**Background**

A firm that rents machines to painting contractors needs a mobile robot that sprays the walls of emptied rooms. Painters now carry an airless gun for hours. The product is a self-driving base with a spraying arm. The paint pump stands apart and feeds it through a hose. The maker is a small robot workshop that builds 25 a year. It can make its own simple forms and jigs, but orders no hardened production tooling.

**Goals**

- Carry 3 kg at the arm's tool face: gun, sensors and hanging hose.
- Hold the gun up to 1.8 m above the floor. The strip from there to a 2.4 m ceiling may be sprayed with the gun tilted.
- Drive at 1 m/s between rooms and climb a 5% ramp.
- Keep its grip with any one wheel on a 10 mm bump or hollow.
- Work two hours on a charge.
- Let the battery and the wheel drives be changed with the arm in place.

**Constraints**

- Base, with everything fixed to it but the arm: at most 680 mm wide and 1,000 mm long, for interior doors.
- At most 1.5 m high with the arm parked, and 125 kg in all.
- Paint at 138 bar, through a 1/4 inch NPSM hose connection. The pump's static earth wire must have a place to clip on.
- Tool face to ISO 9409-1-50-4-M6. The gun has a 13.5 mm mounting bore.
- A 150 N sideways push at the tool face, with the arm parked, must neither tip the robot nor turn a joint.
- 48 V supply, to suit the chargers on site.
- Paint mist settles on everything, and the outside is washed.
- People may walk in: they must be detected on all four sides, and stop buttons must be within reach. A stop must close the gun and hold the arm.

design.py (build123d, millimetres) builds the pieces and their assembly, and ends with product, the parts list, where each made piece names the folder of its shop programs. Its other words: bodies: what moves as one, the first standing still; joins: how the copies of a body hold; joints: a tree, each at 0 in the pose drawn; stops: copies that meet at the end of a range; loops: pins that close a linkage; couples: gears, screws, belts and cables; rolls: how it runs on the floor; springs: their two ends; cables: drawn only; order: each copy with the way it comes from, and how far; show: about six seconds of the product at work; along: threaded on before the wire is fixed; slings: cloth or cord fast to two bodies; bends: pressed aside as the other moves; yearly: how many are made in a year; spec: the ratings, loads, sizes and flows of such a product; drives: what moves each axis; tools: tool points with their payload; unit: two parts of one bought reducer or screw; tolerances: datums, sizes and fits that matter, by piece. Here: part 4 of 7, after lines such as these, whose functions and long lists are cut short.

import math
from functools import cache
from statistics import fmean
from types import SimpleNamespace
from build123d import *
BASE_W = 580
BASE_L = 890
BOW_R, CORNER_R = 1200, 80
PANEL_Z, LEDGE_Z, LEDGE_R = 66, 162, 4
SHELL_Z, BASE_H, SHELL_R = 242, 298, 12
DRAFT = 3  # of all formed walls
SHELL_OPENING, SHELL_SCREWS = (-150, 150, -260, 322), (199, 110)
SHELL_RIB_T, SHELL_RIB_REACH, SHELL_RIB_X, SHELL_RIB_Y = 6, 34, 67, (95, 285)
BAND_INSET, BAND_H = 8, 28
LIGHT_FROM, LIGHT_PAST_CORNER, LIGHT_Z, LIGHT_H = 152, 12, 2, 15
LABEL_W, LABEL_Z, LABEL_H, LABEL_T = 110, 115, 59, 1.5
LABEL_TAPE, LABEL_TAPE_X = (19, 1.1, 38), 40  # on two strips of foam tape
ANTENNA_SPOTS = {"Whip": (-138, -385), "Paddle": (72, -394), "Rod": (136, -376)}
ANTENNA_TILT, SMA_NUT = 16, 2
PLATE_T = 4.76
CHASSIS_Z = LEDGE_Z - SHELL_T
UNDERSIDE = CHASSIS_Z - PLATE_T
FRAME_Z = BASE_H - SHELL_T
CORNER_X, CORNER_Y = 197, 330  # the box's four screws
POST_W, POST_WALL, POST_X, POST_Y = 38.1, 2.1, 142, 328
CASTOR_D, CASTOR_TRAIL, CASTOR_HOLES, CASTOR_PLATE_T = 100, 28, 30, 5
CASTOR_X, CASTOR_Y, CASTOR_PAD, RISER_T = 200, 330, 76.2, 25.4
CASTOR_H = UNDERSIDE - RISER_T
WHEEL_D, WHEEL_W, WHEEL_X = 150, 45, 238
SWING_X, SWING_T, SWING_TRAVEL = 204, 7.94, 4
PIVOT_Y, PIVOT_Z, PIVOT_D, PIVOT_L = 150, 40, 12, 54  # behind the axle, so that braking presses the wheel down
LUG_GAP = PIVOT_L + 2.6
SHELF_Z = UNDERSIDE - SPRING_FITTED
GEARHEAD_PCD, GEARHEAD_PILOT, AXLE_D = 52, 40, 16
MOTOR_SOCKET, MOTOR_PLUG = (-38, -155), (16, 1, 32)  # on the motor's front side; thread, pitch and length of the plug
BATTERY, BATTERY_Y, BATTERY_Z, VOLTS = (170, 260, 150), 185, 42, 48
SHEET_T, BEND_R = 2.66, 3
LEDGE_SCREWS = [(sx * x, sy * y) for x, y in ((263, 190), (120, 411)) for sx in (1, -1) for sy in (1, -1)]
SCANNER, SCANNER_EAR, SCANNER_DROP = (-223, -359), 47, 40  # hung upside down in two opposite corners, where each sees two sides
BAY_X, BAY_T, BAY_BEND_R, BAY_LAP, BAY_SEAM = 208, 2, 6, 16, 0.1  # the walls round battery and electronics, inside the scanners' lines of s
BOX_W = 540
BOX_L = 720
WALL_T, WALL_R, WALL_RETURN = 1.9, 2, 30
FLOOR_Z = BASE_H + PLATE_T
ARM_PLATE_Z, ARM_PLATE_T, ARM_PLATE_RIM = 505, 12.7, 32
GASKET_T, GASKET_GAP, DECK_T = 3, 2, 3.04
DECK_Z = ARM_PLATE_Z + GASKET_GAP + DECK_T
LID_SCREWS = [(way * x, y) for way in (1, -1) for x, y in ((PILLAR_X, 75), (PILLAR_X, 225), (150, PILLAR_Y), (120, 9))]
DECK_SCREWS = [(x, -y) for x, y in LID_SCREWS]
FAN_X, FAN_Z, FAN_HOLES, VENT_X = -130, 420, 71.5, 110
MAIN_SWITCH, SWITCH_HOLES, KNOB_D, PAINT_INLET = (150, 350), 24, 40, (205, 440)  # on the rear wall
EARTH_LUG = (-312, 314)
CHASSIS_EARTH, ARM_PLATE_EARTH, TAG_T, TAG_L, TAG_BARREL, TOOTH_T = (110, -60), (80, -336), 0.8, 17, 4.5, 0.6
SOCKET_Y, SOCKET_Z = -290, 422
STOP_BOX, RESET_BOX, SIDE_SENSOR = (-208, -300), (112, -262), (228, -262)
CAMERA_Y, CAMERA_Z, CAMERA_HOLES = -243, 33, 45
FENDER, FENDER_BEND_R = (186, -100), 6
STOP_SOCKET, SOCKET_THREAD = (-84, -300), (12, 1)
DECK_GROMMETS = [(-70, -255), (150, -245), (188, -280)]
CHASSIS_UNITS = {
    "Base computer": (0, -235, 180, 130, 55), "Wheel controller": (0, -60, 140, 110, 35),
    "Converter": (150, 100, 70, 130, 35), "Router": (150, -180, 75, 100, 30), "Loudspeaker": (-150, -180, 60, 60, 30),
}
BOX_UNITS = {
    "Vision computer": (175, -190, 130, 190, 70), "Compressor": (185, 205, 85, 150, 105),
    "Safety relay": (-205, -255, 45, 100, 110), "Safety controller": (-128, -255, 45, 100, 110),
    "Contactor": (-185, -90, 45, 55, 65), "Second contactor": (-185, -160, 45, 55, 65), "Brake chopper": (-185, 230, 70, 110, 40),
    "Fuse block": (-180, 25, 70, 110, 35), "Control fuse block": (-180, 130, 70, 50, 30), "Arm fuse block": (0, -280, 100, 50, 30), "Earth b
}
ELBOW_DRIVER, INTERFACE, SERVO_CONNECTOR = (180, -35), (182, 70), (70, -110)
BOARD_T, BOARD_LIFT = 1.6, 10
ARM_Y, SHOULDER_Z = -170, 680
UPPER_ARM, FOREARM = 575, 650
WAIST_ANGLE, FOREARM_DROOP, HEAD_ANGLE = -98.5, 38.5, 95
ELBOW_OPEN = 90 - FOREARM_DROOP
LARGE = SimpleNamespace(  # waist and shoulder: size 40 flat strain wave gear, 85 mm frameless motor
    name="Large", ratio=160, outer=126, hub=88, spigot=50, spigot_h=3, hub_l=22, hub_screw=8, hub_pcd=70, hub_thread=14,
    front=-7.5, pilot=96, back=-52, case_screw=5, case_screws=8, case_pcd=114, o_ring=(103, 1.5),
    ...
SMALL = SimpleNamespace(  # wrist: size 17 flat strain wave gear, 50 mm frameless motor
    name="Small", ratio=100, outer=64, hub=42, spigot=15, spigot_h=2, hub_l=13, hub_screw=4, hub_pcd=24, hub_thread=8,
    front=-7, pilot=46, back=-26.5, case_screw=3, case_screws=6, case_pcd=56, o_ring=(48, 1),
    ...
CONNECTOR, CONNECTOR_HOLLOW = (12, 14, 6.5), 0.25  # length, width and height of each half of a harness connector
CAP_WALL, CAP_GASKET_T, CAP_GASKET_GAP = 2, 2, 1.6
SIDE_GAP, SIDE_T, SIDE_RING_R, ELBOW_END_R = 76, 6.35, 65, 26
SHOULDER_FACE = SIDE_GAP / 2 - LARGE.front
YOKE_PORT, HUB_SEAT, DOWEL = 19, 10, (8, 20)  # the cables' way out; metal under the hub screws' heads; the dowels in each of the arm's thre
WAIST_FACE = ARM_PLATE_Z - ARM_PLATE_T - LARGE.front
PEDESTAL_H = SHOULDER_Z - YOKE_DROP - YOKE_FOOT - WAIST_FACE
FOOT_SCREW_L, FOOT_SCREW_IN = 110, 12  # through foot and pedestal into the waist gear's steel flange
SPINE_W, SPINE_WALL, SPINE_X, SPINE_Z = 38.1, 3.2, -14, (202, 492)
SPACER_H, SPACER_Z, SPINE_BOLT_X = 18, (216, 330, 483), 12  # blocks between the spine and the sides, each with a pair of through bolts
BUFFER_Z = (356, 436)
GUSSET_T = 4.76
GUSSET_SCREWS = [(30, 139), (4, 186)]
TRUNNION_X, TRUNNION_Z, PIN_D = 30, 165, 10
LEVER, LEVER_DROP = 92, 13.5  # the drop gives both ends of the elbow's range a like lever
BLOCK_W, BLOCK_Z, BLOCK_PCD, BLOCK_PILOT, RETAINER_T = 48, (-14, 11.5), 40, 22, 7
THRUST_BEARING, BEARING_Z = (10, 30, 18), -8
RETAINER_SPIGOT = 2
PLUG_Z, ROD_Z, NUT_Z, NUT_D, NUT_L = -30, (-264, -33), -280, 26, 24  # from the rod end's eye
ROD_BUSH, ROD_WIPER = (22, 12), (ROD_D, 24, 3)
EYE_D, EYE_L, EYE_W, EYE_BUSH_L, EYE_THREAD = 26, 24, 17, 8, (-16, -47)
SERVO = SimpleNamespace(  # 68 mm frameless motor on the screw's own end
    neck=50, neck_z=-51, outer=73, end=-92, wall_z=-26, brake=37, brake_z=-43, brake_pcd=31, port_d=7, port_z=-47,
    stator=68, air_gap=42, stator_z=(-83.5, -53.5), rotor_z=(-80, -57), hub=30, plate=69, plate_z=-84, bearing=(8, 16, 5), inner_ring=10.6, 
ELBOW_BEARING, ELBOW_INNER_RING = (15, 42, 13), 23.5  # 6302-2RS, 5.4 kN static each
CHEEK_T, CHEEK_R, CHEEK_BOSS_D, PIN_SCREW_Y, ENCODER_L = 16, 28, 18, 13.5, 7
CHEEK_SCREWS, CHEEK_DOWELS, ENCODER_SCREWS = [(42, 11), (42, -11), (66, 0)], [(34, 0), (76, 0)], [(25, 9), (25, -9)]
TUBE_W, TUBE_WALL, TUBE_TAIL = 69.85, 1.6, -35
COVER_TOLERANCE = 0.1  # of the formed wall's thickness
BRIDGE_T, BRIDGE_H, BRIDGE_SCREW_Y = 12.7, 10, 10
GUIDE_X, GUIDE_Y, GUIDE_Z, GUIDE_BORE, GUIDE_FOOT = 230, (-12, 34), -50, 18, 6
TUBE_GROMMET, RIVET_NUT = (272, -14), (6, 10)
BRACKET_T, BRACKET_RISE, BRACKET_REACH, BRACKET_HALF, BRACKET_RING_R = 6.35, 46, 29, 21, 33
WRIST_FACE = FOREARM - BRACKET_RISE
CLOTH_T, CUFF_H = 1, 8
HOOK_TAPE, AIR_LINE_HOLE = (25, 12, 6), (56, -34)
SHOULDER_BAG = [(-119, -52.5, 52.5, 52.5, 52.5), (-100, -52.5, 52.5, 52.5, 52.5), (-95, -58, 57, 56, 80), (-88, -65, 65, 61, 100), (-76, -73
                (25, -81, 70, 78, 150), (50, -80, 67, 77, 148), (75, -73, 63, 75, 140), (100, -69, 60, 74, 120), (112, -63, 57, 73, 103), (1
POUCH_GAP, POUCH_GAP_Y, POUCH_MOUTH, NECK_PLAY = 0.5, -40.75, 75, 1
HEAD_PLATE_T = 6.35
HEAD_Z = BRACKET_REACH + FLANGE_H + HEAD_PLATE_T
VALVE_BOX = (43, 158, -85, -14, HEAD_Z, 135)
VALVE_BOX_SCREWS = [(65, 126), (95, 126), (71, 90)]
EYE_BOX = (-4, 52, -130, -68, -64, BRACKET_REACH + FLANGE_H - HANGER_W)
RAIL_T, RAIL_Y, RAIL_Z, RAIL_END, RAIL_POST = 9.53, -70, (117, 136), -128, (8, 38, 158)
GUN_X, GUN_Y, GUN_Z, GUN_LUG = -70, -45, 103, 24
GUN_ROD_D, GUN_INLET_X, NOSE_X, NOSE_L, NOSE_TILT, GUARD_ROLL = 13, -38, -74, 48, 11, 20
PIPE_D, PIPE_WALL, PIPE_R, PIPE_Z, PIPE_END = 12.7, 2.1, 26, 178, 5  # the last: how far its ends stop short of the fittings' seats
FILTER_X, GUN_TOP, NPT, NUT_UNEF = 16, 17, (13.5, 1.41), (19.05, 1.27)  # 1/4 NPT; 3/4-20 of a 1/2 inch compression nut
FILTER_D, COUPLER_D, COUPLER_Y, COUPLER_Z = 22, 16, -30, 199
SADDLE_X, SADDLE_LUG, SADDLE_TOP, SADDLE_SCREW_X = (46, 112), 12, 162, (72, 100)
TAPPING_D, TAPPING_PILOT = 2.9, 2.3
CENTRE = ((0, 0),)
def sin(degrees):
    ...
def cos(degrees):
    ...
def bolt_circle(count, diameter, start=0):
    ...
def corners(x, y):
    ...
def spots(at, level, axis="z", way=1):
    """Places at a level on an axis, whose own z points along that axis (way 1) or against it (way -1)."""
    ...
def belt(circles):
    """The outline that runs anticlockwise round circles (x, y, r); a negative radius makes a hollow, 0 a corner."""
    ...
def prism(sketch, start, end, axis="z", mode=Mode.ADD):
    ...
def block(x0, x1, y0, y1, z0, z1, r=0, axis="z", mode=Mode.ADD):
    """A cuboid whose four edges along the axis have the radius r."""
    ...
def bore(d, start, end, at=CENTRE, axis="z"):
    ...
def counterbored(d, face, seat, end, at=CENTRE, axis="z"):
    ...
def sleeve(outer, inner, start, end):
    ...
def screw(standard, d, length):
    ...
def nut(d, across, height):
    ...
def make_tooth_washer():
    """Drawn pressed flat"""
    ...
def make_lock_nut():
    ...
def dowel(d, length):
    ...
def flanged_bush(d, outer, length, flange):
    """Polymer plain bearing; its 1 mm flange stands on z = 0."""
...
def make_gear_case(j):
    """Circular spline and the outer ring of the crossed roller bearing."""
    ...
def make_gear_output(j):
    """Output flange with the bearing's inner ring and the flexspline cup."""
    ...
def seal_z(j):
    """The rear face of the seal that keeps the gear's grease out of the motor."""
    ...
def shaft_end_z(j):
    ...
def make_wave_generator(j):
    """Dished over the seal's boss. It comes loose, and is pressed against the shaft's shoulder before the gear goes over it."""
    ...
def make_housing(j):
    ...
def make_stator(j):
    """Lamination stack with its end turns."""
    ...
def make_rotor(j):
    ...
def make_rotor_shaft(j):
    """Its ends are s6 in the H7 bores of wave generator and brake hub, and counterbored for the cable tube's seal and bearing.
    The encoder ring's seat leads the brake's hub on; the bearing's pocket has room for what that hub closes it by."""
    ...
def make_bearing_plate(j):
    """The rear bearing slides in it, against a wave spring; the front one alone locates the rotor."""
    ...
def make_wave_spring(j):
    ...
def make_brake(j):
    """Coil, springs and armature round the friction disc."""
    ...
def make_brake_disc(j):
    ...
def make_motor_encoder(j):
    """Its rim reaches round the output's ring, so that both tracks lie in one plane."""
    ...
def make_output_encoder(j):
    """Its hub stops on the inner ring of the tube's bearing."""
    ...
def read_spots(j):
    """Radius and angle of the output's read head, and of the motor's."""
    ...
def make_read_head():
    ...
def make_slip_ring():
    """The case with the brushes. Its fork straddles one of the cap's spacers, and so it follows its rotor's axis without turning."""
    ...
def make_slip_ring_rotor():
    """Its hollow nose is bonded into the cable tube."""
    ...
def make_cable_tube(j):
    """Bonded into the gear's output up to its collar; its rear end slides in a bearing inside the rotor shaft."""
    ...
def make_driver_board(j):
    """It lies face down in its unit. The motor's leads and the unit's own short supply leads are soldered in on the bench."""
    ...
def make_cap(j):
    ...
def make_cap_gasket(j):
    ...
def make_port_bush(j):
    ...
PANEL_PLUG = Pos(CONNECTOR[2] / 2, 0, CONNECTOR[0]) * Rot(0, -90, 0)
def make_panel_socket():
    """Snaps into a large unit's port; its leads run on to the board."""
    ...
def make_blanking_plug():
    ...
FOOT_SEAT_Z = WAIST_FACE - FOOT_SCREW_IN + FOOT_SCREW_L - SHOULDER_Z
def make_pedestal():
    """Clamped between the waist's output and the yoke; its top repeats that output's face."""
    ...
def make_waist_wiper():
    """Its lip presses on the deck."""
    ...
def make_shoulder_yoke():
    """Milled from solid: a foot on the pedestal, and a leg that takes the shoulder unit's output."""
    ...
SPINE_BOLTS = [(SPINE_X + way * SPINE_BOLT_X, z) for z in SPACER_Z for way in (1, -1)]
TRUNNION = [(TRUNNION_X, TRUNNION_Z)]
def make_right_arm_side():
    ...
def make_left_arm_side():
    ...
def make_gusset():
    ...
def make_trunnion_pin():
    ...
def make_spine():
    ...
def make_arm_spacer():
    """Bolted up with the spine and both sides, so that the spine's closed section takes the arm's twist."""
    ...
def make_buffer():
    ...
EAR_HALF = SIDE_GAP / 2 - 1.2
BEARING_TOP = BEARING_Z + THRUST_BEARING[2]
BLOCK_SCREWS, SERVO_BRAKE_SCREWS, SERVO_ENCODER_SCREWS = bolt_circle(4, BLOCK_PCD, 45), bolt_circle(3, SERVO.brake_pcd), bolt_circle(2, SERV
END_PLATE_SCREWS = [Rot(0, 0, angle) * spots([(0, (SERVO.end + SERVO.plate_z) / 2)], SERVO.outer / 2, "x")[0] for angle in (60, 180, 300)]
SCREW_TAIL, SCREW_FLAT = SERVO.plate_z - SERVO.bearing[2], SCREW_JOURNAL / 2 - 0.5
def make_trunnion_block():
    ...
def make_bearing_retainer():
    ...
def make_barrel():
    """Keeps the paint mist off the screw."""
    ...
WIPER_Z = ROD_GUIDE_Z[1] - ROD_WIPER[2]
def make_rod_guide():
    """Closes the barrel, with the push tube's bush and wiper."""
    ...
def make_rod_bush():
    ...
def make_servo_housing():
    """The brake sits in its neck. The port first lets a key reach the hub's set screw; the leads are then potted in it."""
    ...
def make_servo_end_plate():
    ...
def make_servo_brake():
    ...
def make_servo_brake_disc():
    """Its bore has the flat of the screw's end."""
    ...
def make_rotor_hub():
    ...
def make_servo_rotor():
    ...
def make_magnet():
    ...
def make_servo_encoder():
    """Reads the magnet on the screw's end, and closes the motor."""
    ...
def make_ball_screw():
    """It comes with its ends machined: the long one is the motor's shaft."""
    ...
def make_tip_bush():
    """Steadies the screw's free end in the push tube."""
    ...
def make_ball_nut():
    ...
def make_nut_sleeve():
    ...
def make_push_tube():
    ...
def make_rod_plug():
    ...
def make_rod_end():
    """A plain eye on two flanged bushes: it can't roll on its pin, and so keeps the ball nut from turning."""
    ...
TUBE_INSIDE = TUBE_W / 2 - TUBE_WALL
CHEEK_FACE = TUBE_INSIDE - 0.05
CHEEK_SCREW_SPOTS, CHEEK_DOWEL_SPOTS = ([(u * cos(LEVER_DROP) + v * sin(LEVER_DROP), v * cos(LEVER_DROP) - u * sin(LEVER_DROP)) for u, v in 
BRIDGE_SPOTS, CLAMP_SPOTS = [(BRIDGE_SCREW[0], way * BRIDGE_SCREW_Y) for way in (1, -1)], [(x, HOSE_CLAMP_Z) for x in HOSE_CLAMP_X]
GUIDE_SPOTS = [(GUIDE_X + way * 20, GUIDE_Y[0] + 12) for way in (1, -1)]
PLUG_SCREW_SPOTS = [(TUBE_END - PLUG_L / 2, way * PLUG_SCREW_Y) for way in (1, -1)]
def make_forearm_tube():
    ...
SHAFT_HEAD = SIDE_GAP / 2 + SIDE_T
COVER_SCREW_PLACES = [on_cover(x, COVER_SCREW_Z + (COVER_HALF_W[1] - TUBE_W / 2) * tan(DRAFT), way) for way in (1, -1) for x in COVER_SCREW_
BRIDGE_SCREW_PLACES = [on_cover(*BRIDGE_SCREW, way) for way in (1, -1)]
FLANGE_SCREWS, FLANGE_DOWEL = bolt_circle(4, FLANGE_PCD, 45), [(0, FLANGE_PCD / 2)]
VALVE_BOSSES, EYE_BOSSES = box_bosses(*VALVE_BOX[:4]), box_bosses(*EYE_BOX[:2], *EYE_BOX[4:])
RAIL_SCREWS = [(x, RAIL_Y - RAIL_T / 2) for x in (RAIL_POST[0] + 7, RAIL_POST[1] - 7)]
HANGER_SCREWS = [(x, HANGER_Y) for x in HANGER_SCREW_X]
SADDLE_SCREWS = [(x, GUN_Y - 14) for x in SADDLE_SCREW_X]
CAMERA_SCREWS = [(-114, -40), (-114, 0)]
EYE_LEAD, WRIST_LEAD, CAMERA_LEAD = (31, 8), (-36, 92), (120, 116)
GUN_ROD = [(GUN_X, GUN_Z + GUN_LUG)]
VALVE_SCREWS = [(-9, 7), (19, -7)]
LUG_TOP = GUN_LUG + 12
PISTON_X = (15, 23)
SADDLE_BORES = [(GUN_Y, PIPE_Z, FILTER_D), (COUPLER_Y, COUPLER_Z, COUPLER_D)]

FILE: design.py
def make_saddle():
    (x0, x1), z0 = SADDLE_X, VALVE_BOX[5]
    with BuildPart() as part:
        block(x0, x1, GUN_Y - 20, GUN_Y + 16, z0, SADDLE_TOP, 2, "x")
        prism(belt([(GUN_Y - 16, SADDLE_TOP - 4, 4), (GUN_Y + 12, SADDLE_TOP - 4, 4), (COUPLER_Y, COUPLER_Z, 14), (GUN_Y, PIPE_Z, 20)]), x0, x0 + SADDLE_LUG, "x")
        for y, z, d in SADDLE_BORES:
            bore(d + 0.4, x0, x0 + SADDLE_LUG, [(y, z)], "x")
            bore(TAPPING_PILOT, y, y + 30, [(x0 + SADDLE_LUG / 2, z)], "y")
        counterbored(3, SADDLE_TOP, z0 + 4, z0, SADDLE_SCREWS)
    return part.part


# ======== Places

def point(place, x=0, y=0, z=0):
    return [round(v, 4) for v in (place * Pos(x, y, z)).position]


def direction(place, x=0, y=0, z=0):
    return [round(v, 6) + 0 for v in ((place * Pos(x, y, z)).position - place.position).normalized()]


def on(frames, places):
    return [frame * place for frame in frames for place in places]


BASE = Location()
ENDS = [BASE, Rot(0, 0, 180)]
BANDS = on(ENDS, [Pos(BAND_INSET - BASE_W / 2, -BAND_JOINT, LEDGE_Z) * Rot(0, 0, -90)])
LABEL_AXIS = Pos(0, BOW_R - BASE_L / 2 - LABEL_R, LABEL_Z) * Rot(-DRAFT, 0, 0) * Pos(0, LABEL_R, 0)
LABEL_END, *LABEL_TAPES = (LABEL_AXIS * Rot(0, 0, math.degrees(x / LABEL_R)) * Pos(0, -LABEL_R, 0) for x in (LABEL_RUNS[0][0] - LABEL_W / 2, -LABEL_TAPE_X, LABEL_TAPE_X))
LABEL = LABEL_END * Pos(-LABEL_RUNS[0][0], 0, 0)


def lights(inset):
    start = Pos(inset - BASE_W / 2, LIGHT_PAST_CORNER - SIDE_RUN, 0) * Rot(0, 0, -90)
    return on(ENDS, [Pos(0, 0, LEDGE_Z + LIGHT_Z + LIGHT_H / 2) * Rot(0, turn, 0) * start for turn in (0, 180)])


SHELL_RIBS = on(ENDS, [Pos(-BASE_W / 2, way * y, 0) for way in (1, -1) for y in SHELL_RIB_Y]
                + [Pos(0, BOW_R - BASE_L / 2, 0) * Rot(0, 0, 90 + math.degrees(way * SHELL_RIB_X / BOW_R)) * Pos(-BOW_R, 0, 0) for way in (1, -1)])
CASTORS = spots(CASTOR_SPOTS, CASTOR_H)
CASTOR_WHEELS = on(CASTORS, spots([(CASTOR_TRAIL, CASTOR_AXLE_Z)], 0, "x"))
SWINGS = [Pos(way * SWING_X, 0, WHEEL_D / 2) for way in (1, -1)]
PIVOTS = [swing * Pos(0, PIVOT_Y, PIVOT_Z) * Rot(0, 90 * way, 0) for swing, way in zip(SWINGS, (1, -1))]
AXLES = [swing * Pos(-way * SWING_T / 2, 0, 0) * Rot(0, 90 * way, 0) for swing, way in zip(SWINGS, (1, -1))]
PIVOT_PINS = on(PIVOTS, spots(CENTRE, -LUG_GAP / 2 - PLATE_T, way=-1))
MOTOR_PLUGS = on(AXLES, spots([(0, MOTOR_SOCKET[1])], MOTOR_SOCKET[0] - 8, "y", -1))
LUGS = on(SWINGS, [Pos(way * (LUG_GAP + PLATE_T) / 2, PIVOT_Y, PIVOT_Z) for way in (1, -1)])
SHELVES = [place * turn for place, turn in zip(spots(SPRING_SPOTS, SHELF_Z), ENDS)]
SPIGOTS = SHELVES + spots(SPRING_SPOTS, UNDERSIDE, way=-1)
SCANNER_Z = FRAME_Z - PLATE_T - SCANNER_DROP
SCANNERS = on(ENDS, [Pos(*SCANNER, SCANNER_Z) * Rot(0, 0, -45) * Rot(180, 0, 0)])
BAY_SIDES = on(ENDS, [Pos(*BAY_START, 0)])
BAY_GROMMETS = spots(LIGHT_LEADS + ANTENNA_LEADS, -BAY_END_Y - BAY_T, "y", -1) + spots(LIGHT_LEADS, BAY_END_Y + BAY_T, "y")
SCANNER_GROMMETS = on(BAY_SIDES[::-1], SCANNER_LEADS)
ANTENNAS = spots(ANTENNA_SPOTS.values(), BASE_H)
UNIT_AT = {name: Pos(*unit[:2], z) for units, z in ((CHASSIS_UNITS, CHASSIS_Z), (BOX_UNITS, FLOOR_Z)) for name, unit in units.items()}
UNIT_SIZE = {name: unit[2:] for name, unit in (CHASSIS_UNITS | BOX_UNITS).items()}

END_WALLS = on(ENDS, [Pos(-BOX_W / 2, WALL_RETURN - BOX_L / 2, 0) * Rot(0, 0, -90)])
WALL_INSIDE = BOX_L / 2 - WALL_T
FAN, *FILTER_MATS = spots([(FAN_X, FAN_Z)], WALL_INSIDE, "y", -1) + spots([(FAN_X, FAN_Z), (VENT_X, FAN_Z)], BOX_L / 2, "y")
SWITCH = spots([MAIN_SWITCH], WALL_INSIDE, "y")[0]
INLET = Pos(PAINT_INLET[0], BOX_L / 2, PAINT_INLET[1]) * Rot(0, 0, 180) * Rot(90, 0, 0) * Rot(0, 0, 90)
SOCKET = Pos(INNER_W + WALL_T, SOCKET_Y, SOCKET_Z)
SOCKET_PLUG = SOCKET * Pos(19, 0, 0)
PLUG_PAD = Pos(BASE_W / 2, SOCKET_Y, SHELL_Z) * Rot(0, -DRAFT, 0) * Pos(0, 0, 30)
CHARGE_PLUG = PLUG_PAD * Pos(4, 0, 6)
STOP, RESET, SENSOR, DECK_SOCKET = spots([STOP_BOX, RESET_BOX, SIDE_SENSOR, STOP_SOCKET], DECK_Z)
UPRIGHT = Plane((0, -BRACKET_FOOT, 0), x_dir=(0, 1, 0), z_dir=(1, 0, 0)).location
CAMERA = Pos(0, CAMERA_Y, DECK_Z + CAMERA_Z)
ELBOW_BOARD, INTERFACE_BOARD = spots([ELBOW_DRIVER, INTERFACE], FLOOR_Z + BOARD_LIFT)

ARM = Pos(0, ARM_Y, SHOULDER_Z) * Rot(0, 0, WAIST_ANGLE)
PEDESTAL = ARM * Pos(0, 0, WAIST_FACE - SHOULDER_Z)
SHOULDER = ARM * Pos(0, SHOULDER_FACE, 0) * Rot(-90, 0, 0) * Rot(0, 0, 180)
ELBOW = ARM * Pos(0, 0, UPPER_ARM)
FORE = ELBOW * Rot(0, FOREARM_DROOP, 0)
ELBOW_AXIS = ELBOW * Rot(-90, 0, 0)


def rod_reach(opening):
    """From the trunnions to the push rod's pin, forward and upward, at an opening of the elbow."""
    return LEVER * sin(opening - LEVER_DROP) - TRUNNION_X, UPPER_ARM - LEVER * cos(opening - LEVER_DROP) - TRUNNION_Z


ROD_LENGTH = math.hypot(*rod_reach(ELBOW_OPEN))
ACTUATOR = ARM * Pos(TRUNNION_X, 0, TRUNNION_Z) * Rot(0, math.degrees(math.atan2(*rod_reach(ELBOW_OPEN))), 0)
PUSH_ROD = ACTUATOR * Pos(0, 0, ROD_LENGTH)
THRUST = ACTUATOR * Pos(0, 0, BEARING_Z)
CHEEKS = [FORE * Rot(0, LEVER_DROP, 0) * spots(CENTRE, way * CHEEK_FACE, "y", way)[0] for way in (1, -1)]
ELBOW_BEARINGS = on(CHEEKS, [Pos(0, 0, -ELBOW_BEARING[2])])
ELBOW_ENCODER = CHEEKS[1] * Pos(0, 0, -CHEEK_T)
AIR_UNION = FORE * spots([(135, 16)], -TUBE_W / 2, "y")[0] * Rot(0, 0, -90)
CABLE_CLIP = FORE * Pos(TUBE_GROMMET[0] + 45, TUBE_GROMMET[1], -TUBE_W / 2)
HOSE_CLAMPS = on([FORE], spots(CLAMP_SPOTS, TUBE_W / 2, "y"))
RIVET_NUTS = HOSE_CLAMPS + on([FORE], spots(BRIDGE_SPOTS, TUBE_W / 2) + spots(GUIDE_SPOTS, -TUBE_W / 2, way=-1))

NEXT_UNIT = Pos(BRACKET_REACH, 0, BRACKET_RISE) * Rot(0, 90, 0)
WRIST_PLATE = FORE * Pos(WRIST_FACE, 0, 0) * Rot(0, 90, 0)
ROLL = WRIST_PLATE * Rot(0, 0, 45)
FIRST_BRACKET = WRIST_PLATE * Rot(0, 0, -90)
PITCH = FIRST_BRACKET * NEXT_UNIT
SECOND_BRACKET = PITCH * Rot(0, 0, -ELBOW_OPEN)
TURN = SECOND_BRACKET * NEXT_UNIT * Rot(0, 0, -60)
WRIST = FORE * Pos(FOREARM, 0, 0) * Rot(0, -FOREARM_DROOP, 0)
HEAD = WRIST * Pos(0, -BRACKET_REACH - BRACKET_RISE, 0) * Rot(0, 0, HEAD_ANGLE)
FLANGE = HEAD * Pos(0, 0, BRACKET_REACH)
GUN = HEAD * Pos(GUN_X, GUN_Y, GUN_Z)
NOSE = GUN * Pos(NOSE_X, 0, 0) * Rot(0, -90, 0) * Rot(0, -NOSE_TILT, 0)
GUARD = NOSE * Rot(0, 0, GUARD_ROLL)
GUN_SPRING = GUN * spots(CENTRE, PISTON_X[1], "x")[0]
PAINT_FILTER = HEAD * Pos(0, GUN_Y, PIPE_Z)
PIPE_FITTINGS = [GUN * Pos(GUN_INLET_X, 0, GUN_TOP), PAINT_FILTER * spots(CENTRE, FILTER_X, "x", -1)[0]]
HOUSING_GROMMETS = on([HEAD], spots([EYE_LEAD], EYE_BOX[2], "y", -1) + spots([WRIST_LEAD], VALVE_BOX[0], "x", -1) + spots([CAMERA_LEAD], VALVE_BOX[3], "y"))
COUPLER = HEAD * Pos(0, COUPLER_Y, COUPLER_Z)
HOOK_TAPES = [ARM * spots([(0, SHOULDER_BAG[-1][0] - HOOK_TAPE[1] / 2)], way * SHAFT_HEAD, "y", way)[0] for way in (1, -1)]
PITCH_COVER = FORE * spots([(FOREARM, 0)], POUCH_GAP_Y + POUCH_GAP / 2 + CLOTH_T, "y")[0]
TURN_COVER = WRIST * spots(CENTRE, POUCH_GAP_Y - POUCH_GAP / 2 - CLOTH_T, "y", -1)[0] * Rot(0, 0, -90)

LARGE.units, LARGE.outputs = [Pos(0, ARM_Y, WAIST_FACE) * Rot(0, 0, 90), SHOULDER], [PEDESTAL, SHOULDER]
SMALL.units, SMALL.outputs = [ROLL, PITCH, TURN], [FIRST_BRACKET, SECOND_BRACKET, FLANGE]
LARGE.joints, SMALL.joints = ["waist", "shoulder"], ["wrist roll", "wrist pitch", "gun turn"]


def port_bushes(j):
    return on(j.units, spots([(0, j.port_z)], j.plate / 2, "x"))


# Elbow servo, wrist roll, wrist pitch and gun turn; then the plugs of waist and shoulder
HARNESS_SOCKETS = [Pos(*SERVO_CONNECTOR, FLOOR_Z) * Rot(0, 0, 180), FORE * Pos(130, 0, TUBE_INSIDE) * Rot(0, 180, 0),
                   *on(SMALL.units[1:], [Pos(SMALL.plate / 2 - CONNECTOR_HOLLOW, 0, SMALL.plate_z - CAP_GASKET_T) * Rot(0, 90, 0) * Rot(0, 0, 180)])]
HARNESS_PLUGS = HARNESS_SOCKETS + on(port_bushes(LARGE), [PANEL_PLUG])


def in_units(j, z=0, at=CENTRE, way=1):
    return on(j.units, spots(at, z, way=way))


def rotor_bearings(j):
    return on(j.units, [Pos(0, 0, z) for z in j.bearing_z])


def board_gap(j):
    return j.plate_z - j.board_z


def cap_gap(j):
    return round(j.board_z - BOARD_T - j.cap_z - CAP_WALL, 1)


def board_places(j):
    return on(j.units, [Pos(0, 0, j.board_z) * Rot(180, 0, 0)])


def read_heads(j):
    return on(j.units, [Rot(0, 0, angle) * Pos(r, 0, j.board_z) for r, angle in read_spots(j)])


def both_ways(at, level, axis):
    return spots(at, level, axis) + spots(at, -level, axis, -1)


# Static earth. Tags: at the lug, the paint inlet, the chassis and the arm plate. Tooth washers: under one screw of each wall, of the deck and of its lid.
EARTH_TAGS = [spots([EARTH_LUG], INNER_W, "x", -1)[0], spots(INLET_SCREWS[1:], WALL_INSIDE, "y", -1)[0] * Rot(0, 0, 90), Pos(*CHASSIS_EARTH, CHASSIS_Z) * Rot(0, 0, 90),
              spots([ARM_PLATE_EARTH], ARM_PLATE_Z - ARM_PLATE_T, way=-1)[0]]
END_WALL_SEATS, DECK_SEATS = both_ways(END_WALL_SCREWS, BOX_L / 2, "y"), spots(DECK_SCREWS + LID_SCREWS, DECK_Z)
SIDE_WALL_SEATS = both_ways([p for p in SIDE_WALL_SCREWS if not p[0]], BOX_W / 2 - WALL_T, "x")
TOOTH_WASHERS = [seat for seats in (END_WALL_SEATS, SIDE_WALL_SEATS, DECK_SEATS) for seat in seats[::len(seats) // 2]]


def over_earth(seats):
    """A screw stands higher by the tag or the tooth washer under it."""
    under = {tuple(point(place)): t for places, t in ((EARTH_TAGS, TAG_T), (TOOTH_WASHERS, TOOTH_T)) for place in places}
    return [seat * Pos(0, 0, under.get(tuple(point(seat)), 0)) for seat in seats]


# Every screw: standard, diameter, length, places. Those that go into metal threads are set with medium thread locker.
SCREWS = {
    "Castor screw": ("ISO4762", 6, 45, spots(CASTOR_SCREWS, CASTOR_H - CASTOR_PLATE_T, way=-1)),
    "Rear castor screw": ("ISO4762", 6, 12, spots(REAR_CASTOR_SCREWS, CASTOR_H - CASTOR_PLATE_T, way=-1)),
    "Gearmotor screw": ("ISO7380", 5, 16, on(AXLES, spots(bolt_circle(4, GEARHEAD_PCD, 45), SWING_T))),
    "Wheel screw": ("ISO4762", 6, 16, on(AXLES, spots(CENTRE, HUB_FACE + HUB_L + 1.6))),
    "Strap screw": ("ISO4762", 5, 8, spots(STRAP_SCREWS, CHASSIS_Z + SHEET_T)),
    "Chassis unit screw": ("ISO4762", 4, 8, spots(CHASSIS_UNIT_SCREWS, CHASSIS_Z + 2)),
    "Scanner screw": ("ISO4762", 4, 6, spots(SCANNER_SCREWS, SCANNER_Z - 2, way=-1)),
    "Ledge screw": ("ISO7380", 4, 8, spots(LEDGE_SCREWS, LEDGE_Z)),
    "Shell screw": ("ISO10642", 4, 8, spots(corners(*SHELL_SCREWS), BASE_H)),
    "Pillar foot screw": ("ISO10642", 6, 20, spots(PILLAR_SPOTS, BASE_H, way=-1)),
    "Pillar top screw": ("ISO10642", 8, 25, spots(PILLAR_SPOTS, ARM_PLATE_Z)),
    "Box screw": ("ISO4762", 10, 20, spots(corners(CORNER_X, CORNER_Y), FLOOR_Z)),
    "Box unit screw": ("ISO4762", 4, 6, spots(BOX_UNIT_SCREWS, FLOOR_Z + 2)),
    "Board screw": ("ISO4762", 3, 6, spots(BOX_BOARD_SPOTS, FLOOR_Z + BOARD_LIFT + BOARD_T)),
    "Deck screw": ("ISO7380", 5, 16, over_earth(DECK_SEATS)),
    "Under-deck screw": ("ISO4762", 4, 10, spots(UNDER_DECK_SCREWS, DECK_Z - DECK_T, way=-1)),
    "Bracket screw": ("ISO7380", 3, 6, spots(BRACKET_SCREWS, DECK_Z + SHEET_T)),
    "Fender screw": ("ISO4762", 3, 8, spots(FENDER_SCREWS, DECK_Z + PLATE_T)),
    "Deck camera screw": ("ISO7380", 3, 6, on([CAMERA], spots([(way * CAMERA_HOLES / 2, 0) for way in (1, -1)], SHEET_T, "y"))),
    "End wall screw": ("ISO7380", 5, 12, over_earth(END_WALL_SEATS)),

    "Corner screw": ("ISO7380", 5, 12, both_ways([p for p in SIDE_WALL_SCREWS if p[0]], BOX_W / 2, "x")),
    "Side wall screw": ("ISO7380", 5, 12, over_earth(SIDE_WALL_SEATS)),
    "Fan screw": ("ISO7380", 4, 10, spots(FAN_SCREWS, BOX_L / 2, "y")),
    "Switch screw": ("ISO7380", 4, 10, spots(SWITCH_SCREWS, BOX_L / 2, "y")),
    "Inlet screw": ("ISO7380", 4, 10, over_earth(spots(INLET_SCREWS, WALL_INSIDE, "y", -1))),
    "Socket screw": ("ISO7380", 4, 8, over_earth(spots([*SOCKET_SCREWS, EARTH_LUG], INNER_W, "x", -1))),
    "Earth screw": ("ISO7380", 4, 8, over_earth(EARTH_TAGS[2:])),
    "Waist case screw": ("ISO4762", 5, 60, on(LARGE.units[:1], spots(case_holes(LARGE), LARGE.front + SIDE_T))),
    "Yoke foot screw": ("ISO4762", 8, FOOT_SCREW_L, on([ARM], spots(hub_holes(LARGE), FOOT_SEAT_Z))),
    "Yoke hub screw": ("ISO4762", 8, 20, on([SHOULDER], spots(hub_holes(LARGE), HUB_SEAT))),
    "Shoulder case screw": ("ISO10642", 5, 60, on([SHOULDER], spots(case_holes(LARGE), LARGE.front + SIDE_T))),
    "Shoulder rear screw": ("ISO7380", 5, 16, on([SHOULDER], spots(case_holes(LARGE), LARGE.end - SIDE_T, way=-1))),
    "Spacer screw": ("ISO10642", 6, 100, on([ARM], spots(SPINE_BOLTS[2:], SHAFT_HEAD, "y"))),
    "Gusset spacer screw": ("ISO4762", 6, 110, on([ARM], spots(SPINE_BOLTS[:2], SHAFT_HEAD + GUSSET_T, "y"))),
    "Gusset screw": ("ISO7380", 5, 10, on([ARM], both_ways(GUSSET_SCREWS, SHAFT_HEAD + GUSSET_T, "y"))),
    "Servo screw": ("ISO4762", 4, 40, on([ACTUATOR], spots(BLOCK_SCREWS, BEARING_TOP + RETAINER_SPIGOT + RETAINER_T))),
    "Servo brake screw": ("ISO4762", 2.5, 25, on([ACTUATOR], spots(SERVO_BRAKE_SCREWS, SERVO.brake_z, way=-1))),
    "Rotor hub screw": ("ISO4026", 4, 5, on([ACTUATOR], spots([(0, SERVO.port_z)], -SCREW_FLAT - 5, "x", -1))),
    "End plate screw": ("ISO7380", 3, 8, on([ACTUATOR], END_PLATE_SCREWS)),
    "Servo encoder screw": ("ISO4762", 2.5, 8, on([ACTUATOR], spots(SERVO_ENCODER_SCREWS, SERVO.end - 2, way=-1))),
    "Cheek screw": ("ISO7380", 3, 10, on([FORE], both_ways(CHEEK_SCREW_SPOTS, TUBE_W / 2, "y"))),
    "Rod pin screw": ("ISO4026", 4, 4, on([FORE * Rot(0, LEVER_DROP, 0)], spots([(LEVER, way * PIN_SCREW_Y) for way in (1, -1)], -CHEEK_BOSS_D / 2, way=-1))),
    "Encoder screw": ("ISO4762", 3, 8, on([ELBOW_ENCODER], spots(ENCODER_SCREWS, -2, way=-1))),
    "Wrist plate screw": ("ISO7380", 3, 8, on([FORE], both_ways(PLUG_SCREW_SPOTS, TUBE_W / 2, "z"))),
    "Cover screw": ("TAPPING", TAPPING_D, 13, on([FORE], COVER_SCREW_PLACES)),
    "Rear cover screw": ("ISO7380", 3, 10, on([FORE], [place * Pos(0, 0, COVER_TOLERANCE) for place in BRIDGE_SCREW_PLACES])),
    "Bridge screw": ("ISO4762", 4, 20, on([FORE], spots(BRIDGE_SPOTS, TUBE_W / 2 + BRIDGE_H))),
    "Hose clamp screw": ("ISO7380", 4, 10, on(HOSE_CLAMPS, spots(CENTRE, 1.6))),
    "Hose guide screw": ("ISO7380", 4, 16, on([FORE], spots(GUIDE_SPOTS, -TUBE_W / 2 - GUIDE_FOOT, way=-1))),
    "Small case screw": ("ISO4762", 3, 30, in_units(SMALL, SMALL.front + BRACKET_T - 3.2, case_holes(SMALL))),
    "Small hub screw": ("ISO7380", 4, 12, on(SMALL.outputs[:2], spots(hub_holes(SMALL), BRACKET_T))),
    "Flange screw": ("ISO4762", 4, 12, on([FLANGE], spots(hub_holes(SMALL), BRACKET_T))),
    "Head plate screw": ("ISO10642", 6, 16, on([HEAD], spots(FLANGE_SCREWS, HEAD_Z))),
    "Rail screw": ("ISO7380", 5, 16, on([HEAD], spots(RAIL_SCREWS, HEAD_Z - HEAD_PLATE_T, way=-1))),
    "Rail end screw": ("ISO4762", 5, 8, on([HEAD], spots([(RAIL_END + 10, RAIL_Y - RAIL_T / 2)], RAIL_Z[1]))),
    "Gun rod screw": ("ISO7380", 6, 20, on([HEAD], spots(GUN_ROD, RAIL_Y - RAIL_T, "y", -1))),
    "Gun clamp screw": ("ISO4026", 5, 5, on([GUN], spots(CENTRE, GUN_LUG + GUN_ROD_D / 2 + 5))),
    "Valve screw": ("ISO4762", 3, 30, on([GUN], spots(VALVE_SCREWS, LUG_TOP + 25))),
    "Hanger screw": ("ISO4762", 4, 50, on([HEAD], spots(HANGER_SCREWS, HEAD_Z))),
    "Valve housing screw": ("TAPPING", TAPPING_D, 16, on([HEAD], spots(VALVE_BOSSES, HEAD_Z - HEAD_PLATE_T, way=-1))),
    "Module screw": ("ISO7380", 3, 8, on([HEAD], spots(VALVE_BOX_SCREWS, VALVE_BOX[2], "y", -1))),
    "Head camera screw": ("ISO7380", 3, 6, on([HEAD], spots(CAMERA_SCREWS, EYE_BOX[0], "x", -1))),
    "Camera lid screw": ("TAPPING", TAPPING_D, 9.5, on([HEAD], spots(EYE_BOSSES, EYE_BOX[3] + 2, "y"))),
    "Saddle screw": ("TAPPING", TAPPING_D, 13, on([HEAD], spots(SADDLE_SCREWS, VALVE_BOX[5] + 4))),
    "Saddle clamp screw": ("TAPPING", TAPPING_D, 13, [HEAD * spots([(SADDLE_X[0] + SADDLE_LUG / 2, z)], y + d / 2 + 13, "y")[0] for y, z, d in SADDLE_BORES]),
}
for j, lengths in ((LARGE, (12, 16, 6)), (SMALL, (10, 14, 6))):
    SCREWS[f"{j.name} plate screw"] = ("ISO4762", j.screw, lengths[0], in_units(j, j.plate_z, plate_holes(j), -1))
    SCREWS[f"{j.name} brake screw"] = ("ISO4762", j.screw, lengths[1], in_units(j, j.brake_z, brake_holes(j), -1))
    SCREWS[f"{j.name} cap screw"] = ("ISO7380", j.screw, lengths[2], in_units(j, j.cap_z, spacer_holes(j), -1))


def at(places, piece):
    return [place * piece for place in places]


def screws(name):
    return at(SCREWS[name][3], screw(*SCREWS[name][:3]))


if __name__ == "__main__":
    assembly = Compound(children=[
        BASE * make_chassis_plate(),  # Chassis plate-1
        *at(spots(corners(POST_X, POST_Y), 0), make_post()),  # Post
        BASE * make_top_frame(),  # Top frame-1
        *at(spots(corners(CORNER_X, CORNER_Y), FRAME_Z), make_box_boss()),  # Box boss
        Pos(-TRAY_W / 2, BATTERY_Y, UNDERSIDE) * Rot(90, 0, 0) * Rot(0, 0, -90) * make_battery_tray(),  # Battery tray-1
        Pos(0, BATTERY_Y, BATTERY_Z) * make_battery(),  # Battery-1
        Pos(-STRAP_HALF, BATTERY_Y, CHASSIS_Z) * Rot(90, 0, 0) * make_battery_strap(),  # Battery strap-1
        *at(LUGS, make_pivot_lug()),  # Pivot lug
        *at(SWINGS, make_swing_arm()),  # Swing arm
        *at(PIVOTS, make_pivot_tube()),  # Pivot tube
        *at(on(PIVOTS, both_ways(CENTRE, PIVOT_L / 2, "z")), flanged_bush(PIVOT_D, PIVOT_D + 2, 12, 20)),  # Pivot bush
        *at(PIVOT_PINS, make_pivot_pin()),  # Pivot pin
        *at(on(PIVOT_PINS, [Pos(0, 0, -PIN_GRIP - 1.25)]), make_e_clip()),  # E-clip
        *at(CASTORS[:2], make_castor_pad()),  # Castor pad
        *at(SHELVES, make_spring_shelf()),  # Spring shelf
        *at(SPIGOTS, make_spring_spigot()),  # Spring spigot
        *at(SHELVES, make_suspension_spring()),  # Suspension spring
        *at(on(CASTORS[2:], [Pos(0, 0, RISER_T / 2)]), make_castor_riser()),  # Castor riser
        *at(AXLES, make_gearmotor()),  # Gearmotor
        *at(AXLES, make_gearmotor_shaft()),  # Gearmotor shaft
        *at(MOTOR_PLUGS, make_motor_plug()),  # Motor plug
        *at(AXLES, make_wheel_hub()),  # Wheel hub
        *at(AXLES, make_tyre()),  # Tyre
        *at(on(AXLES, [Pos(0, 0, HUB_FACE + HUB_L)]), sleeve(22, 6.6, 0, 1.6)),  # Wheel washer
        *at(CASTORS, make_castor_plate()),  # Castor plate
        *at(CASTORS, make_castor_fork()),  # Castor fork
        *at(CASTOR_WHEELS, make_castor_wheel()),  # Castor wheel
        *at(spots(CASTOR_SCREWS, CHASSIS_Z), make_lock_nut()),  # Castor nut
        *at(spots(MOTOR_LEAD_HOLES, CHASSIS_Z), grommet(MOTOR_LEAD_HOLE, PLATE_T, 8.2)),  # Chassis grommet
        *at(BAY_SIDES, make_bay_side()),  # Bay side
        Pos(0, -BAY_END_Y - BAY_T, 0) * make_bay_front(),  # Bay front-1
        Pos(0, BAY_END_Y, 0) * make_bay_rear(),  # Bay rear-1
        *at(BAY_GROMMETS, grommet(GROMMET_HOLE, BAY_T, 3.1)),  # Bay grommet
        *at(SCANNER_GROMMETS, grommet(GROMMET_HOLE, BAY_T, 5.1)),  # Scanner grommet
        *at(SCANNERS, make_scanner()),  # Scanner
        *at(spots(SCANNER_SCREWS, FRAME_Z - PLATE_T, way=-1), hex_spacer(4, SCANNER_DROP, 4.5)),  # Scanner spacer
        UNIT_AT["Base computer"] * make_unit(*UNIT_SIZE["Base computer"], fins=12),  # Base computer-1
        UNIT_AT["Wheel controller"] * make_unit(*UNIT_SIZE["Wheel controller"], fins=10),  # Wheel controller-1
        UNIT_AT["Fuse block"] * make_unit(*UNIT_SIZE["Fuse block"]),  # Fuse block-1
        UNIT_AT["Converter"] * make_unit(*UNIT_SIZE["Converter"], fins=5),  # Converter-1
        UNIT_AT["Router"] * make_unit(*UNIT_SIZE["Router"]),  # Router-1
        UNIT_AT["Loudspeaker"] * make_unit(*UNIT_SIZE["Loudspeaker"]),  # Loudspeaker-1
        UNIT_AT["Vision computer"] * make_unit(*UNIT_SIZE["Vision computer"], fins=14),  # Vision computer-1
        UNIT_AT["Safety relay"] * make_unit(*UNIT_SIZE["Safety relay"]),  # Safety relay-1
        UNIT_AT["Safety controller"] * make_unit(*UNIT_SIZE["Safety controller"]),  # Safety controller-1
        UNIT_AT["Brake chopper"] * make_unit(*UNIT_SIZE["Brake chopper"], fins=5),  # Brake chopper-1
        UNIT_AT["Control fuse block"] * make_unit(*UNIT_SIZE["Control fuse block"]),  # Control fuse block-1
        UNIT_AT["Arm fuse block"] * make_unit(*UNIT_SIZE["Arm fuse block"]),  # Arm fuse block-1
        UNIT_AT["Contactor"] * make_unit(*UNIT_SIZE["Contactor"]),  # Contactor-1
        UNIT_AT["Second contactor"] * make_unit(*UNIT_SIZE["Second contactor"]),  # Second contactor-1
        UNIT_AT["Compressor"] * make_compressor(),  # Compressor-1
        BASE * make_lower_panel(),  # Lower panel-1
        BASE * make_skirt(),  # Skirt-1
        LABEL * make_label_plate(),  # Label plate-1
        *at([place * Pos(0, LABEL_T + 0.04, 0) for place in LABEL_TAPES], make_label_tape()),  # Label tape
        *at(BANDS, make_band()),  # Band
        *at(BANDS, make_upper_band()),  # Upper band
        *at(lights(DIFFUSER_INSET), make_diffuser()),  # Diffuser
        *at(lights(LED_INSET), make_led_strip()),  # LED strip
        BASE * make_upper_shell(),  # Upper shell-1
        *at(SHELL_RIBS, make_shell_rib()),  # Shell rib
        *at(SHELL_PLUGS, make_shell_plug()),  # Shell plug
        *at(ANTENNAS, make_antenna_socket()),  # Antenna socket
        *at(ANTENNAS, nut(6.35, 9, SMA_NUT)),  # Antenna nut
        ANTENNAS[0] * Pos(0, 0, SMA_NUT) * make_whip_antenna(),  # Whip antenna-1
        ANTENNAS[1] * Pos(0, 0, SMA_NUT) * make_paddle_antenna(),  # Paddle antenna-1
        ANTENNAS[2] * Pos(0, 0, SMA_NUT) * make_rod_antenna(),  # Rod antenna-1
        BASE * make_box_floor(),  # Box floor-1
        *at([Pos(x, y, FLOOR_Z) * Rot(0, 0, turn) for x, y, turn in PILLARS], make_pillar()),  # Pillar
        BASE * make_arm_plate(),  # Arm plate-1
        BASE * make_deck_gasket(),  # Deck gasket-1
        BASE * make_deck(),  # Deck-1
        BASE * make_deck_lid(),  # Deck lid-1
        END_WALLS[0] * make_front_wall(),  # Front wall-1
        END_WALLS[1] * make_rear_wall(),  # Rear wall-1
        Pos(-INNER_W - WALL_T, 0, 0) * make_left_wall(),  # Left wall-1
        Pos(INNER_W, 0, 0) * make_right_wall(),  # Right wall-1
        *at(spots(BOX_BOARD_SPOTS, FLOOR_Z), hex_spacer(3, BOARD_LIFT, 4.5)),  # Floor spacer
        INTERFACE_BOARD * make_interface_board(),  # Interface board-1
        FAN * make_fan(),  # Fan-1
        *at(FILTER_MATS, make_filter_mat()),  # Filter mat
        SWITCH * make_main_switch(),  # Main switch-1
        SWITCH * make_switch_knob(),  # Switch knob-1
        INLET * make_paint_inlet(),  # Paint inlet-1
        SOCKET * make_wall_socket(),  # Wall socket-1
        SOCKET_PLUG * make_socket_plug(),  # Socket plug-1
        PLUG_PAD * make_plug_pad(),  # Plug pad-1
        CHARGE_PLUG * make_charge_plug(),  # Charge plug-1
        Pos(INNER_W + WALL_T, *EARTH_LUG) * make_earth_lug(),  # Earth lug-1
        UNIT_AT["Earth bar"] * make_unit(*UNIT_SIZE["Earth bar"]),  # Earth bar-1
        *at(EARTH_TAGS, make_earth_tag()),  # Earth tag
        *at(TOOTH_WASHERS, make_tooth_washer()),  # Tooth washer
        STOP * make_stop_base(),  # Stop base-1
        STOP * make_stop_lid(),  # Stop lid-1
        STOP * make_stop_button(),  # Stop button-1
        STOP * Pos(38, 0, 13) * Rot(0, 90, 0) * make_gland(),  # Gland-1
        DECK_SOCKET * make_deck_socket(),  # Deck socket-1
        RESET * make_reset_base(),  # Reset base-1
        RESET * make_reset_box(),  # Reset box-1
        RESET * make_reset_button(),  # Reset button-1
        RESET * make_restart_button(),  # Restart button-1
        SENSOR * make_side_sensor(),  # Side sensor-1
        *at(spots(DECK_GROMMETS[::2], DECK_Z), grommet(GROMMET_HOLE, DECK_T, 4.2)),  # Deck grommet
        Pos(*DECK_GROMMETS[1], DECK_Z) * grommet(GROMMET_HOLE, DECK_T, 6.8),  # Reset grommet-1
        Pos(0, CAMERA_Y, DECK_Z) * UPRIGHT * make_camera_bracket(),  # Camera bracket-1
        CAMERA * make_deck_camera(),  # Deck camera-1
        CAMERA * make_camera_glass(),  # Camera glass-1
        Pos(*FENDER, DECK_Z) * UPRIGHT * make_hose_fender(),  # Hose fender-1
        *at(LARGE.units, make_gear_case(LARGE)),  # Large gear case
        *at(LARGE.units, make_wave_generator(LARGE)),  # Large wave generator
        *at(LARGE.units, make_housing(LARGE)),  # Large housing
        *at(LARGE.units, make_stator(LARGE)),  # Large stator
        *at(LARGE.units, make_rotor(LARGE)),  # Large rotor
        *at(LARGE.units, make_rotor_shaft(LARGE)),  # Large rotor shaft
        *at(LARGE.units, make_bearing_plate(LARGE)),  # Large bearing plate
        *at(LARGE.units, make_brake(LARGE)),  # Large brake
        *at(LARGE.units, make_brake_disc(LARGE)),  # Large brake disc
        *at(LARGE.units, make_motor_encoder(LARGE)),  # Large motor encoder
        *at(LARGE.units, make_cap(LARGE)),  # Large cap
        *at(LARGE.units, make_cap_gasket(LARGE)),  # Large cap gasket
        *at(LARGE.outputs, make_gear_output(LARGE)),  # Large gear output
        *at(LARGE.outputs, make_cable_tube(LARGE)),  # Large cable tube
        *at(LARGE.outputs, make_output_encoder(LARGE)),  # Large output encoder
        *at(rotor_bearings(LARGE), inner_ring(LARGE.bearing, LARGE.inner_ring)),  # Large inner ring
        *at(rotor_bearings(LARGE), outer_ring(LARGE.bearing, LARGE.inner_ring)),  # Large outer ring
        *at(LARGE.units, make_wave_spring(LARGE)),  # Large wave spring
        *at(in_units(LARGE, seal_z(LARGE)), lip_seal(*LARGE.seal)),  # Large shaft seal
        *at(in_units(LARGE, LARGE.wave_hub[1] - LARGE.tube_seal[2]), lip_seal(*LARGE.tube_seal)),  # Large tube seal
        *at(in_units(LARGE, shaft_end_z(LARGE)), inner_ring(LARGE.tube_bearing, LARGE.tube_ring)),  # Large tube inner ring
        *at(in_units(LARGE, shaft_end_z(LARGE)), outer_ring(LARGE.tube_bearing, LARGE.tube_ring)),  # Large tube outer ring

        *at(in_units(LARGE, LARGE.back + 0.39 * LARGE.o_ring[1]), o_ring(*LARGE.o_ring)),  # Large O-ring
        *at(in_units(LARGE, LARGE.plate_z, spacer_holes(LARGE), -1), hex_spacer(LARGE.screw, board_gap(LARGE), 5)),  # Large board spacer
        *at(in_units(LARGE, LARGE.board_z - BOARD_T, spacer_holes(LARGE), -1), hex_spacer(LARGE.screw, cap_gap(LARGE), 6)),  # Large cap spacer
        *at(board_places(LARGE) + [ELBOW_BOARD], make_driver_board(LARGE)),  # Large driver board
        *at(read_heads(LARGE), make_read_head()),  # Large read head
        *at(SMALL.units, make_gear_case(SMALL)),  # Small gear case
        *at(SMALL.units, make_wave_generator(SMALL)),  # Small wave generator
        *at(SMALL.units, make_housing(SMALL)),  # Small housing
        *at(SMALL.units, make_stator(SMALL)),  # Small stator
        *at(SMALL.units, make_rotor(SMALL)),  # Small rotor
        *at(SMALL.units, make_rotor_shaft(SMALL)),  # Small rotor shaft
        *at(SMALL.units, make_bearing_plate(SMALL)),  # Small bearing plate
        *at(SMALL.units, make_brake(SMALL)),  # Small brake
        *at(SMALL.units, make_brake_disc(SMALL)),  # Small brake disc
        *at(SMALL.units, make_motor_encoder(SMALL)),  # Small motor encoder
        *at(SMALL.units, make_cap(SMALL)),  # Small cap
        *at(SMALL.units, make_cap_gasket(SMALL)),  # Small cap gasket
        *at(SMALL.outputs, make_gear_output(SMALL)),  # Small gear output
        *at(SMALL.outputs, make_cable_tube(SMALL)),  # Small cable tube
        *at(SMALL.outputs, make_output_encoder(SMALL)),  # Small output encoder
        *at(rotor_bearings(SMALL), inner_ring(SMALL.bearing, SMALL.inner_ring)),  # Small inner ring
        *at(rotor_bearings(SMALL), outer_ring(SMALL.bearing, SMALL.inner_ring)),  # Small outer ring
        *at(SMALL.units, make_wave_spring(SMALL)),  # Small wave spring
        *at(in_units(SMALL, seal_z(SMALL)), lip_seal(*SMALL.seal)),  # Small shaft seal
        *at(in_units(SMALL, SMALL.wave_hub[1] - SMALL.tube_seal[2]), lip_seal(*SMALL.tube_seal)),  # Small tube seal
        *at(in_units(SMALL, shaft_end_z(SMALL)), inner_ring(SMALL.tube_bearing, SMALL.tube_ring)),  # Small tube inner ring
        *at(in_units(SMALL, shaft_end_z(SMALL)), outer_ring(SMALL.tube_bearing, SMALL.tube_ring)),  # Small tube outer ring
        *at(in_units(SMALL, SMALL.back + 0.39 * SMALL.o_ring[1]), o_ring(*SMALL.o_ring)),  # Small O-ring
        *at(in_units(SMALL, SMALL.plate_z, spacer_holes(SMALL), -1), hex_spacer(SMALL.screw, board_gap(SMALL), 5)),  # Small board spacer
        *at(in_units(SMALL, SMALL.board_z - BOARD_T, spacer_holes(SMALL), -1), hex_spacer(SMALL.screw, cap_gap(SMALL), 6)),  # Small cap spacer
        *at(board_places(SMALL), make_driver_board(SMALL)),  # Small driver board
        *at(read_heads(SMALL), make_read_head()),  # Small read head
        *at(SMALL.units, make_slip_ring()),  # Slip ring
        *at(SMALL.outputs, make_slip_ring_rotor()),  # Slip ring rotor
        SHOULDER * Pos(0, 0, LARGE.cap_z) * make_blanking_plug(),  # Blanking plug-1
        LARGE.units[0] * spots(CENTRE, LARGE.cap_z, way=-1)[0] * grommet(LARGE.tube, CAP_WALL, LARGE.passage - 1),  # Waist grommet-1
        *at(port_bushes(LARGE), make_panel_socket()),  # Large socket
        *at(port_bushes(SMALL), make_port_bush(SMALL)),  # Small port bush
        *at(HARNESS_SOCKETS, make_harness_socket()),  # Harness socket
        *at(HARNESS_PLUGS, make_harness_plug()),  # Harness plug
        PEDESTAL * make_pedestal(),  # Pedestal-1
        Pos(0, ARM_Y, DECK_Z) * make_waist_wiper(),  # Waist wiper-1
        ARM * make_shoulder_yoke(),  # Shoulder yoke-1
        *at(on([PEDESTAL, PEDESTAL * Pos(0, 0, PEDESTAL_H), SHOULDER], spots(HUB_DOWELS, -DOWEL[1] / 2)), dowel(*DOWEL)),  # Yoke dowel
        ARM * make_right_arm_side(),  # Right arm side-1
        ARM * make_left_arm_side(),  # Left arm side-1
        *at([ARM * Pos(0, y, 0) for y in (SHAFT_HEAD, -SHAFT_HEAD - GUSSET_T)], make_gusset()),  # Gusset
        ARM * Pos(SPINE_X, 0, 0) * make_spine(),  # Spine-1
        *at(on([ARM], both_ways([(SPINE_X, z) for z in SPACER_Z], SPINE_W / 2, "y")), make_arm_spacer()),  # Arm spacer
        *at(on([ARM], spots(SPINE_BOLTS[:2], -SHAFT_HEAD - GUSSET_T, "y", -1) + spots(SPINE_BOLTS[2:], -SHAFT_HEAD, "y", -1)), make_lock_nut()),  # Spine nut
        *at(on([ARM], spots([(4, z) for z in BUFFER_Z], SPINE_X + SPINE_W / 2, "x", -1)), make_buffer()),  # Buffer
        *at(on([ARM], both_ways(TRUNNION, SHAFT_HEAD + GUSSET_T, "y")), make_trunnion_pin()),  # Trunnion pin
        ACTUATOR * make_trunnion_block(),  # Trunnion block-1
        ACTUATOR * make_ball_screw(),  # Ball screw-1
        *at(on([ACTUATOR], both_ways(CENTRE, EAR_HALF, "y")), flanged_bush(PIN_D, PIN_D + 2, 11, 18)),  # Trunnion bush
        ACTUATOR * Pos(0, 0, BEARING_TOP) * make_bearing_retainer(),  # Bearing retainer-1
        ACTUATOR * make_tip_bush(),  # Tip bush-1
        ACTUATOR * make_barrel(),  # Barrel-1
        ACTUATOR * make_rod_guide(),  # Rod guide-1
        ACTUATOR * make_rod_bush(),  # Rod bush-1
        ACTUATOR * Pos(0, 0, WIPER_Z) * lip_seal(*ROD_WIPER),  # Rod wiper-1
        ACTUATOR * make_servo_housing(),  # Servo housing-1
        ACTUATOR * make_stator(SERVO),  # Servo stator-1
        ACTUATOR * make_servo_rotor(),  # Servo rotor-1
        ACTUATOR * make_rotor_hub(),  # Rotor hub-1
        ACTUATOR * make_servo_brake(),  # Servo brake-1
        ACTUATOR * make_servo_brake_disc(),  # Servo brake disc-1
        ACTUATOR * make_servo_end_plate(),  # Servo end plate-1
        ACTUATOR * Pos(0, 0, SCREW_TAIL) * inner_ring(SERVO.bearing, SERVO.inner_ring),  # Servo inner ring-1
        ACTUATOR * Pos(0, 0, SCREW_TAIL) * outer_ring(SERVO.bearing, SERVO.inner_ring),  # Servo outer ring-1
        ACTUATOR * Pos(0, 0, SERVO.end) * make_magnet(),  # Encoder magnet-1
        ACTUATOR * make_servo_encoder(),  # Servo encoder-1
        THRUST * inner_ring(THRUST_BEARING, 19),  # Thrust inner ring-1
        THRUST * outer_ring(THRUST_BEARING, 19),  # Thrust outer ring-1
        THRUST * Pos(0, 0, -5) * nut(10, 16, 5),  # Screw locknut-1
        PUSH_ROD * make_ball_nut(),  # Ball nut-1
        PUSH_ROD * make_nut_sleeve(),  # Nut sleeve-1
        PUSH_ROD * make_push_tube(),  # Push tube-1
        PUSH_ROD * make_rod_plug(),  # Rod plug-1
        PUSH_ROD * make_rod_end(),  # Rod end-1
        *at(on([PUSH_ROD], both_ways(CENTRE, EYE_W / 2, "y")), flanged_bush(PIN_D, PIN_D + 2, EYE_BUSH_L, 18)),  # Eye bush
        PUSH_ROD * Pos(0, 0, PLUG_Z) * nut(10, 16, 5),  # Rod locknut-1
        FORE * make_forearm_tube(),  # Forearm tube-1
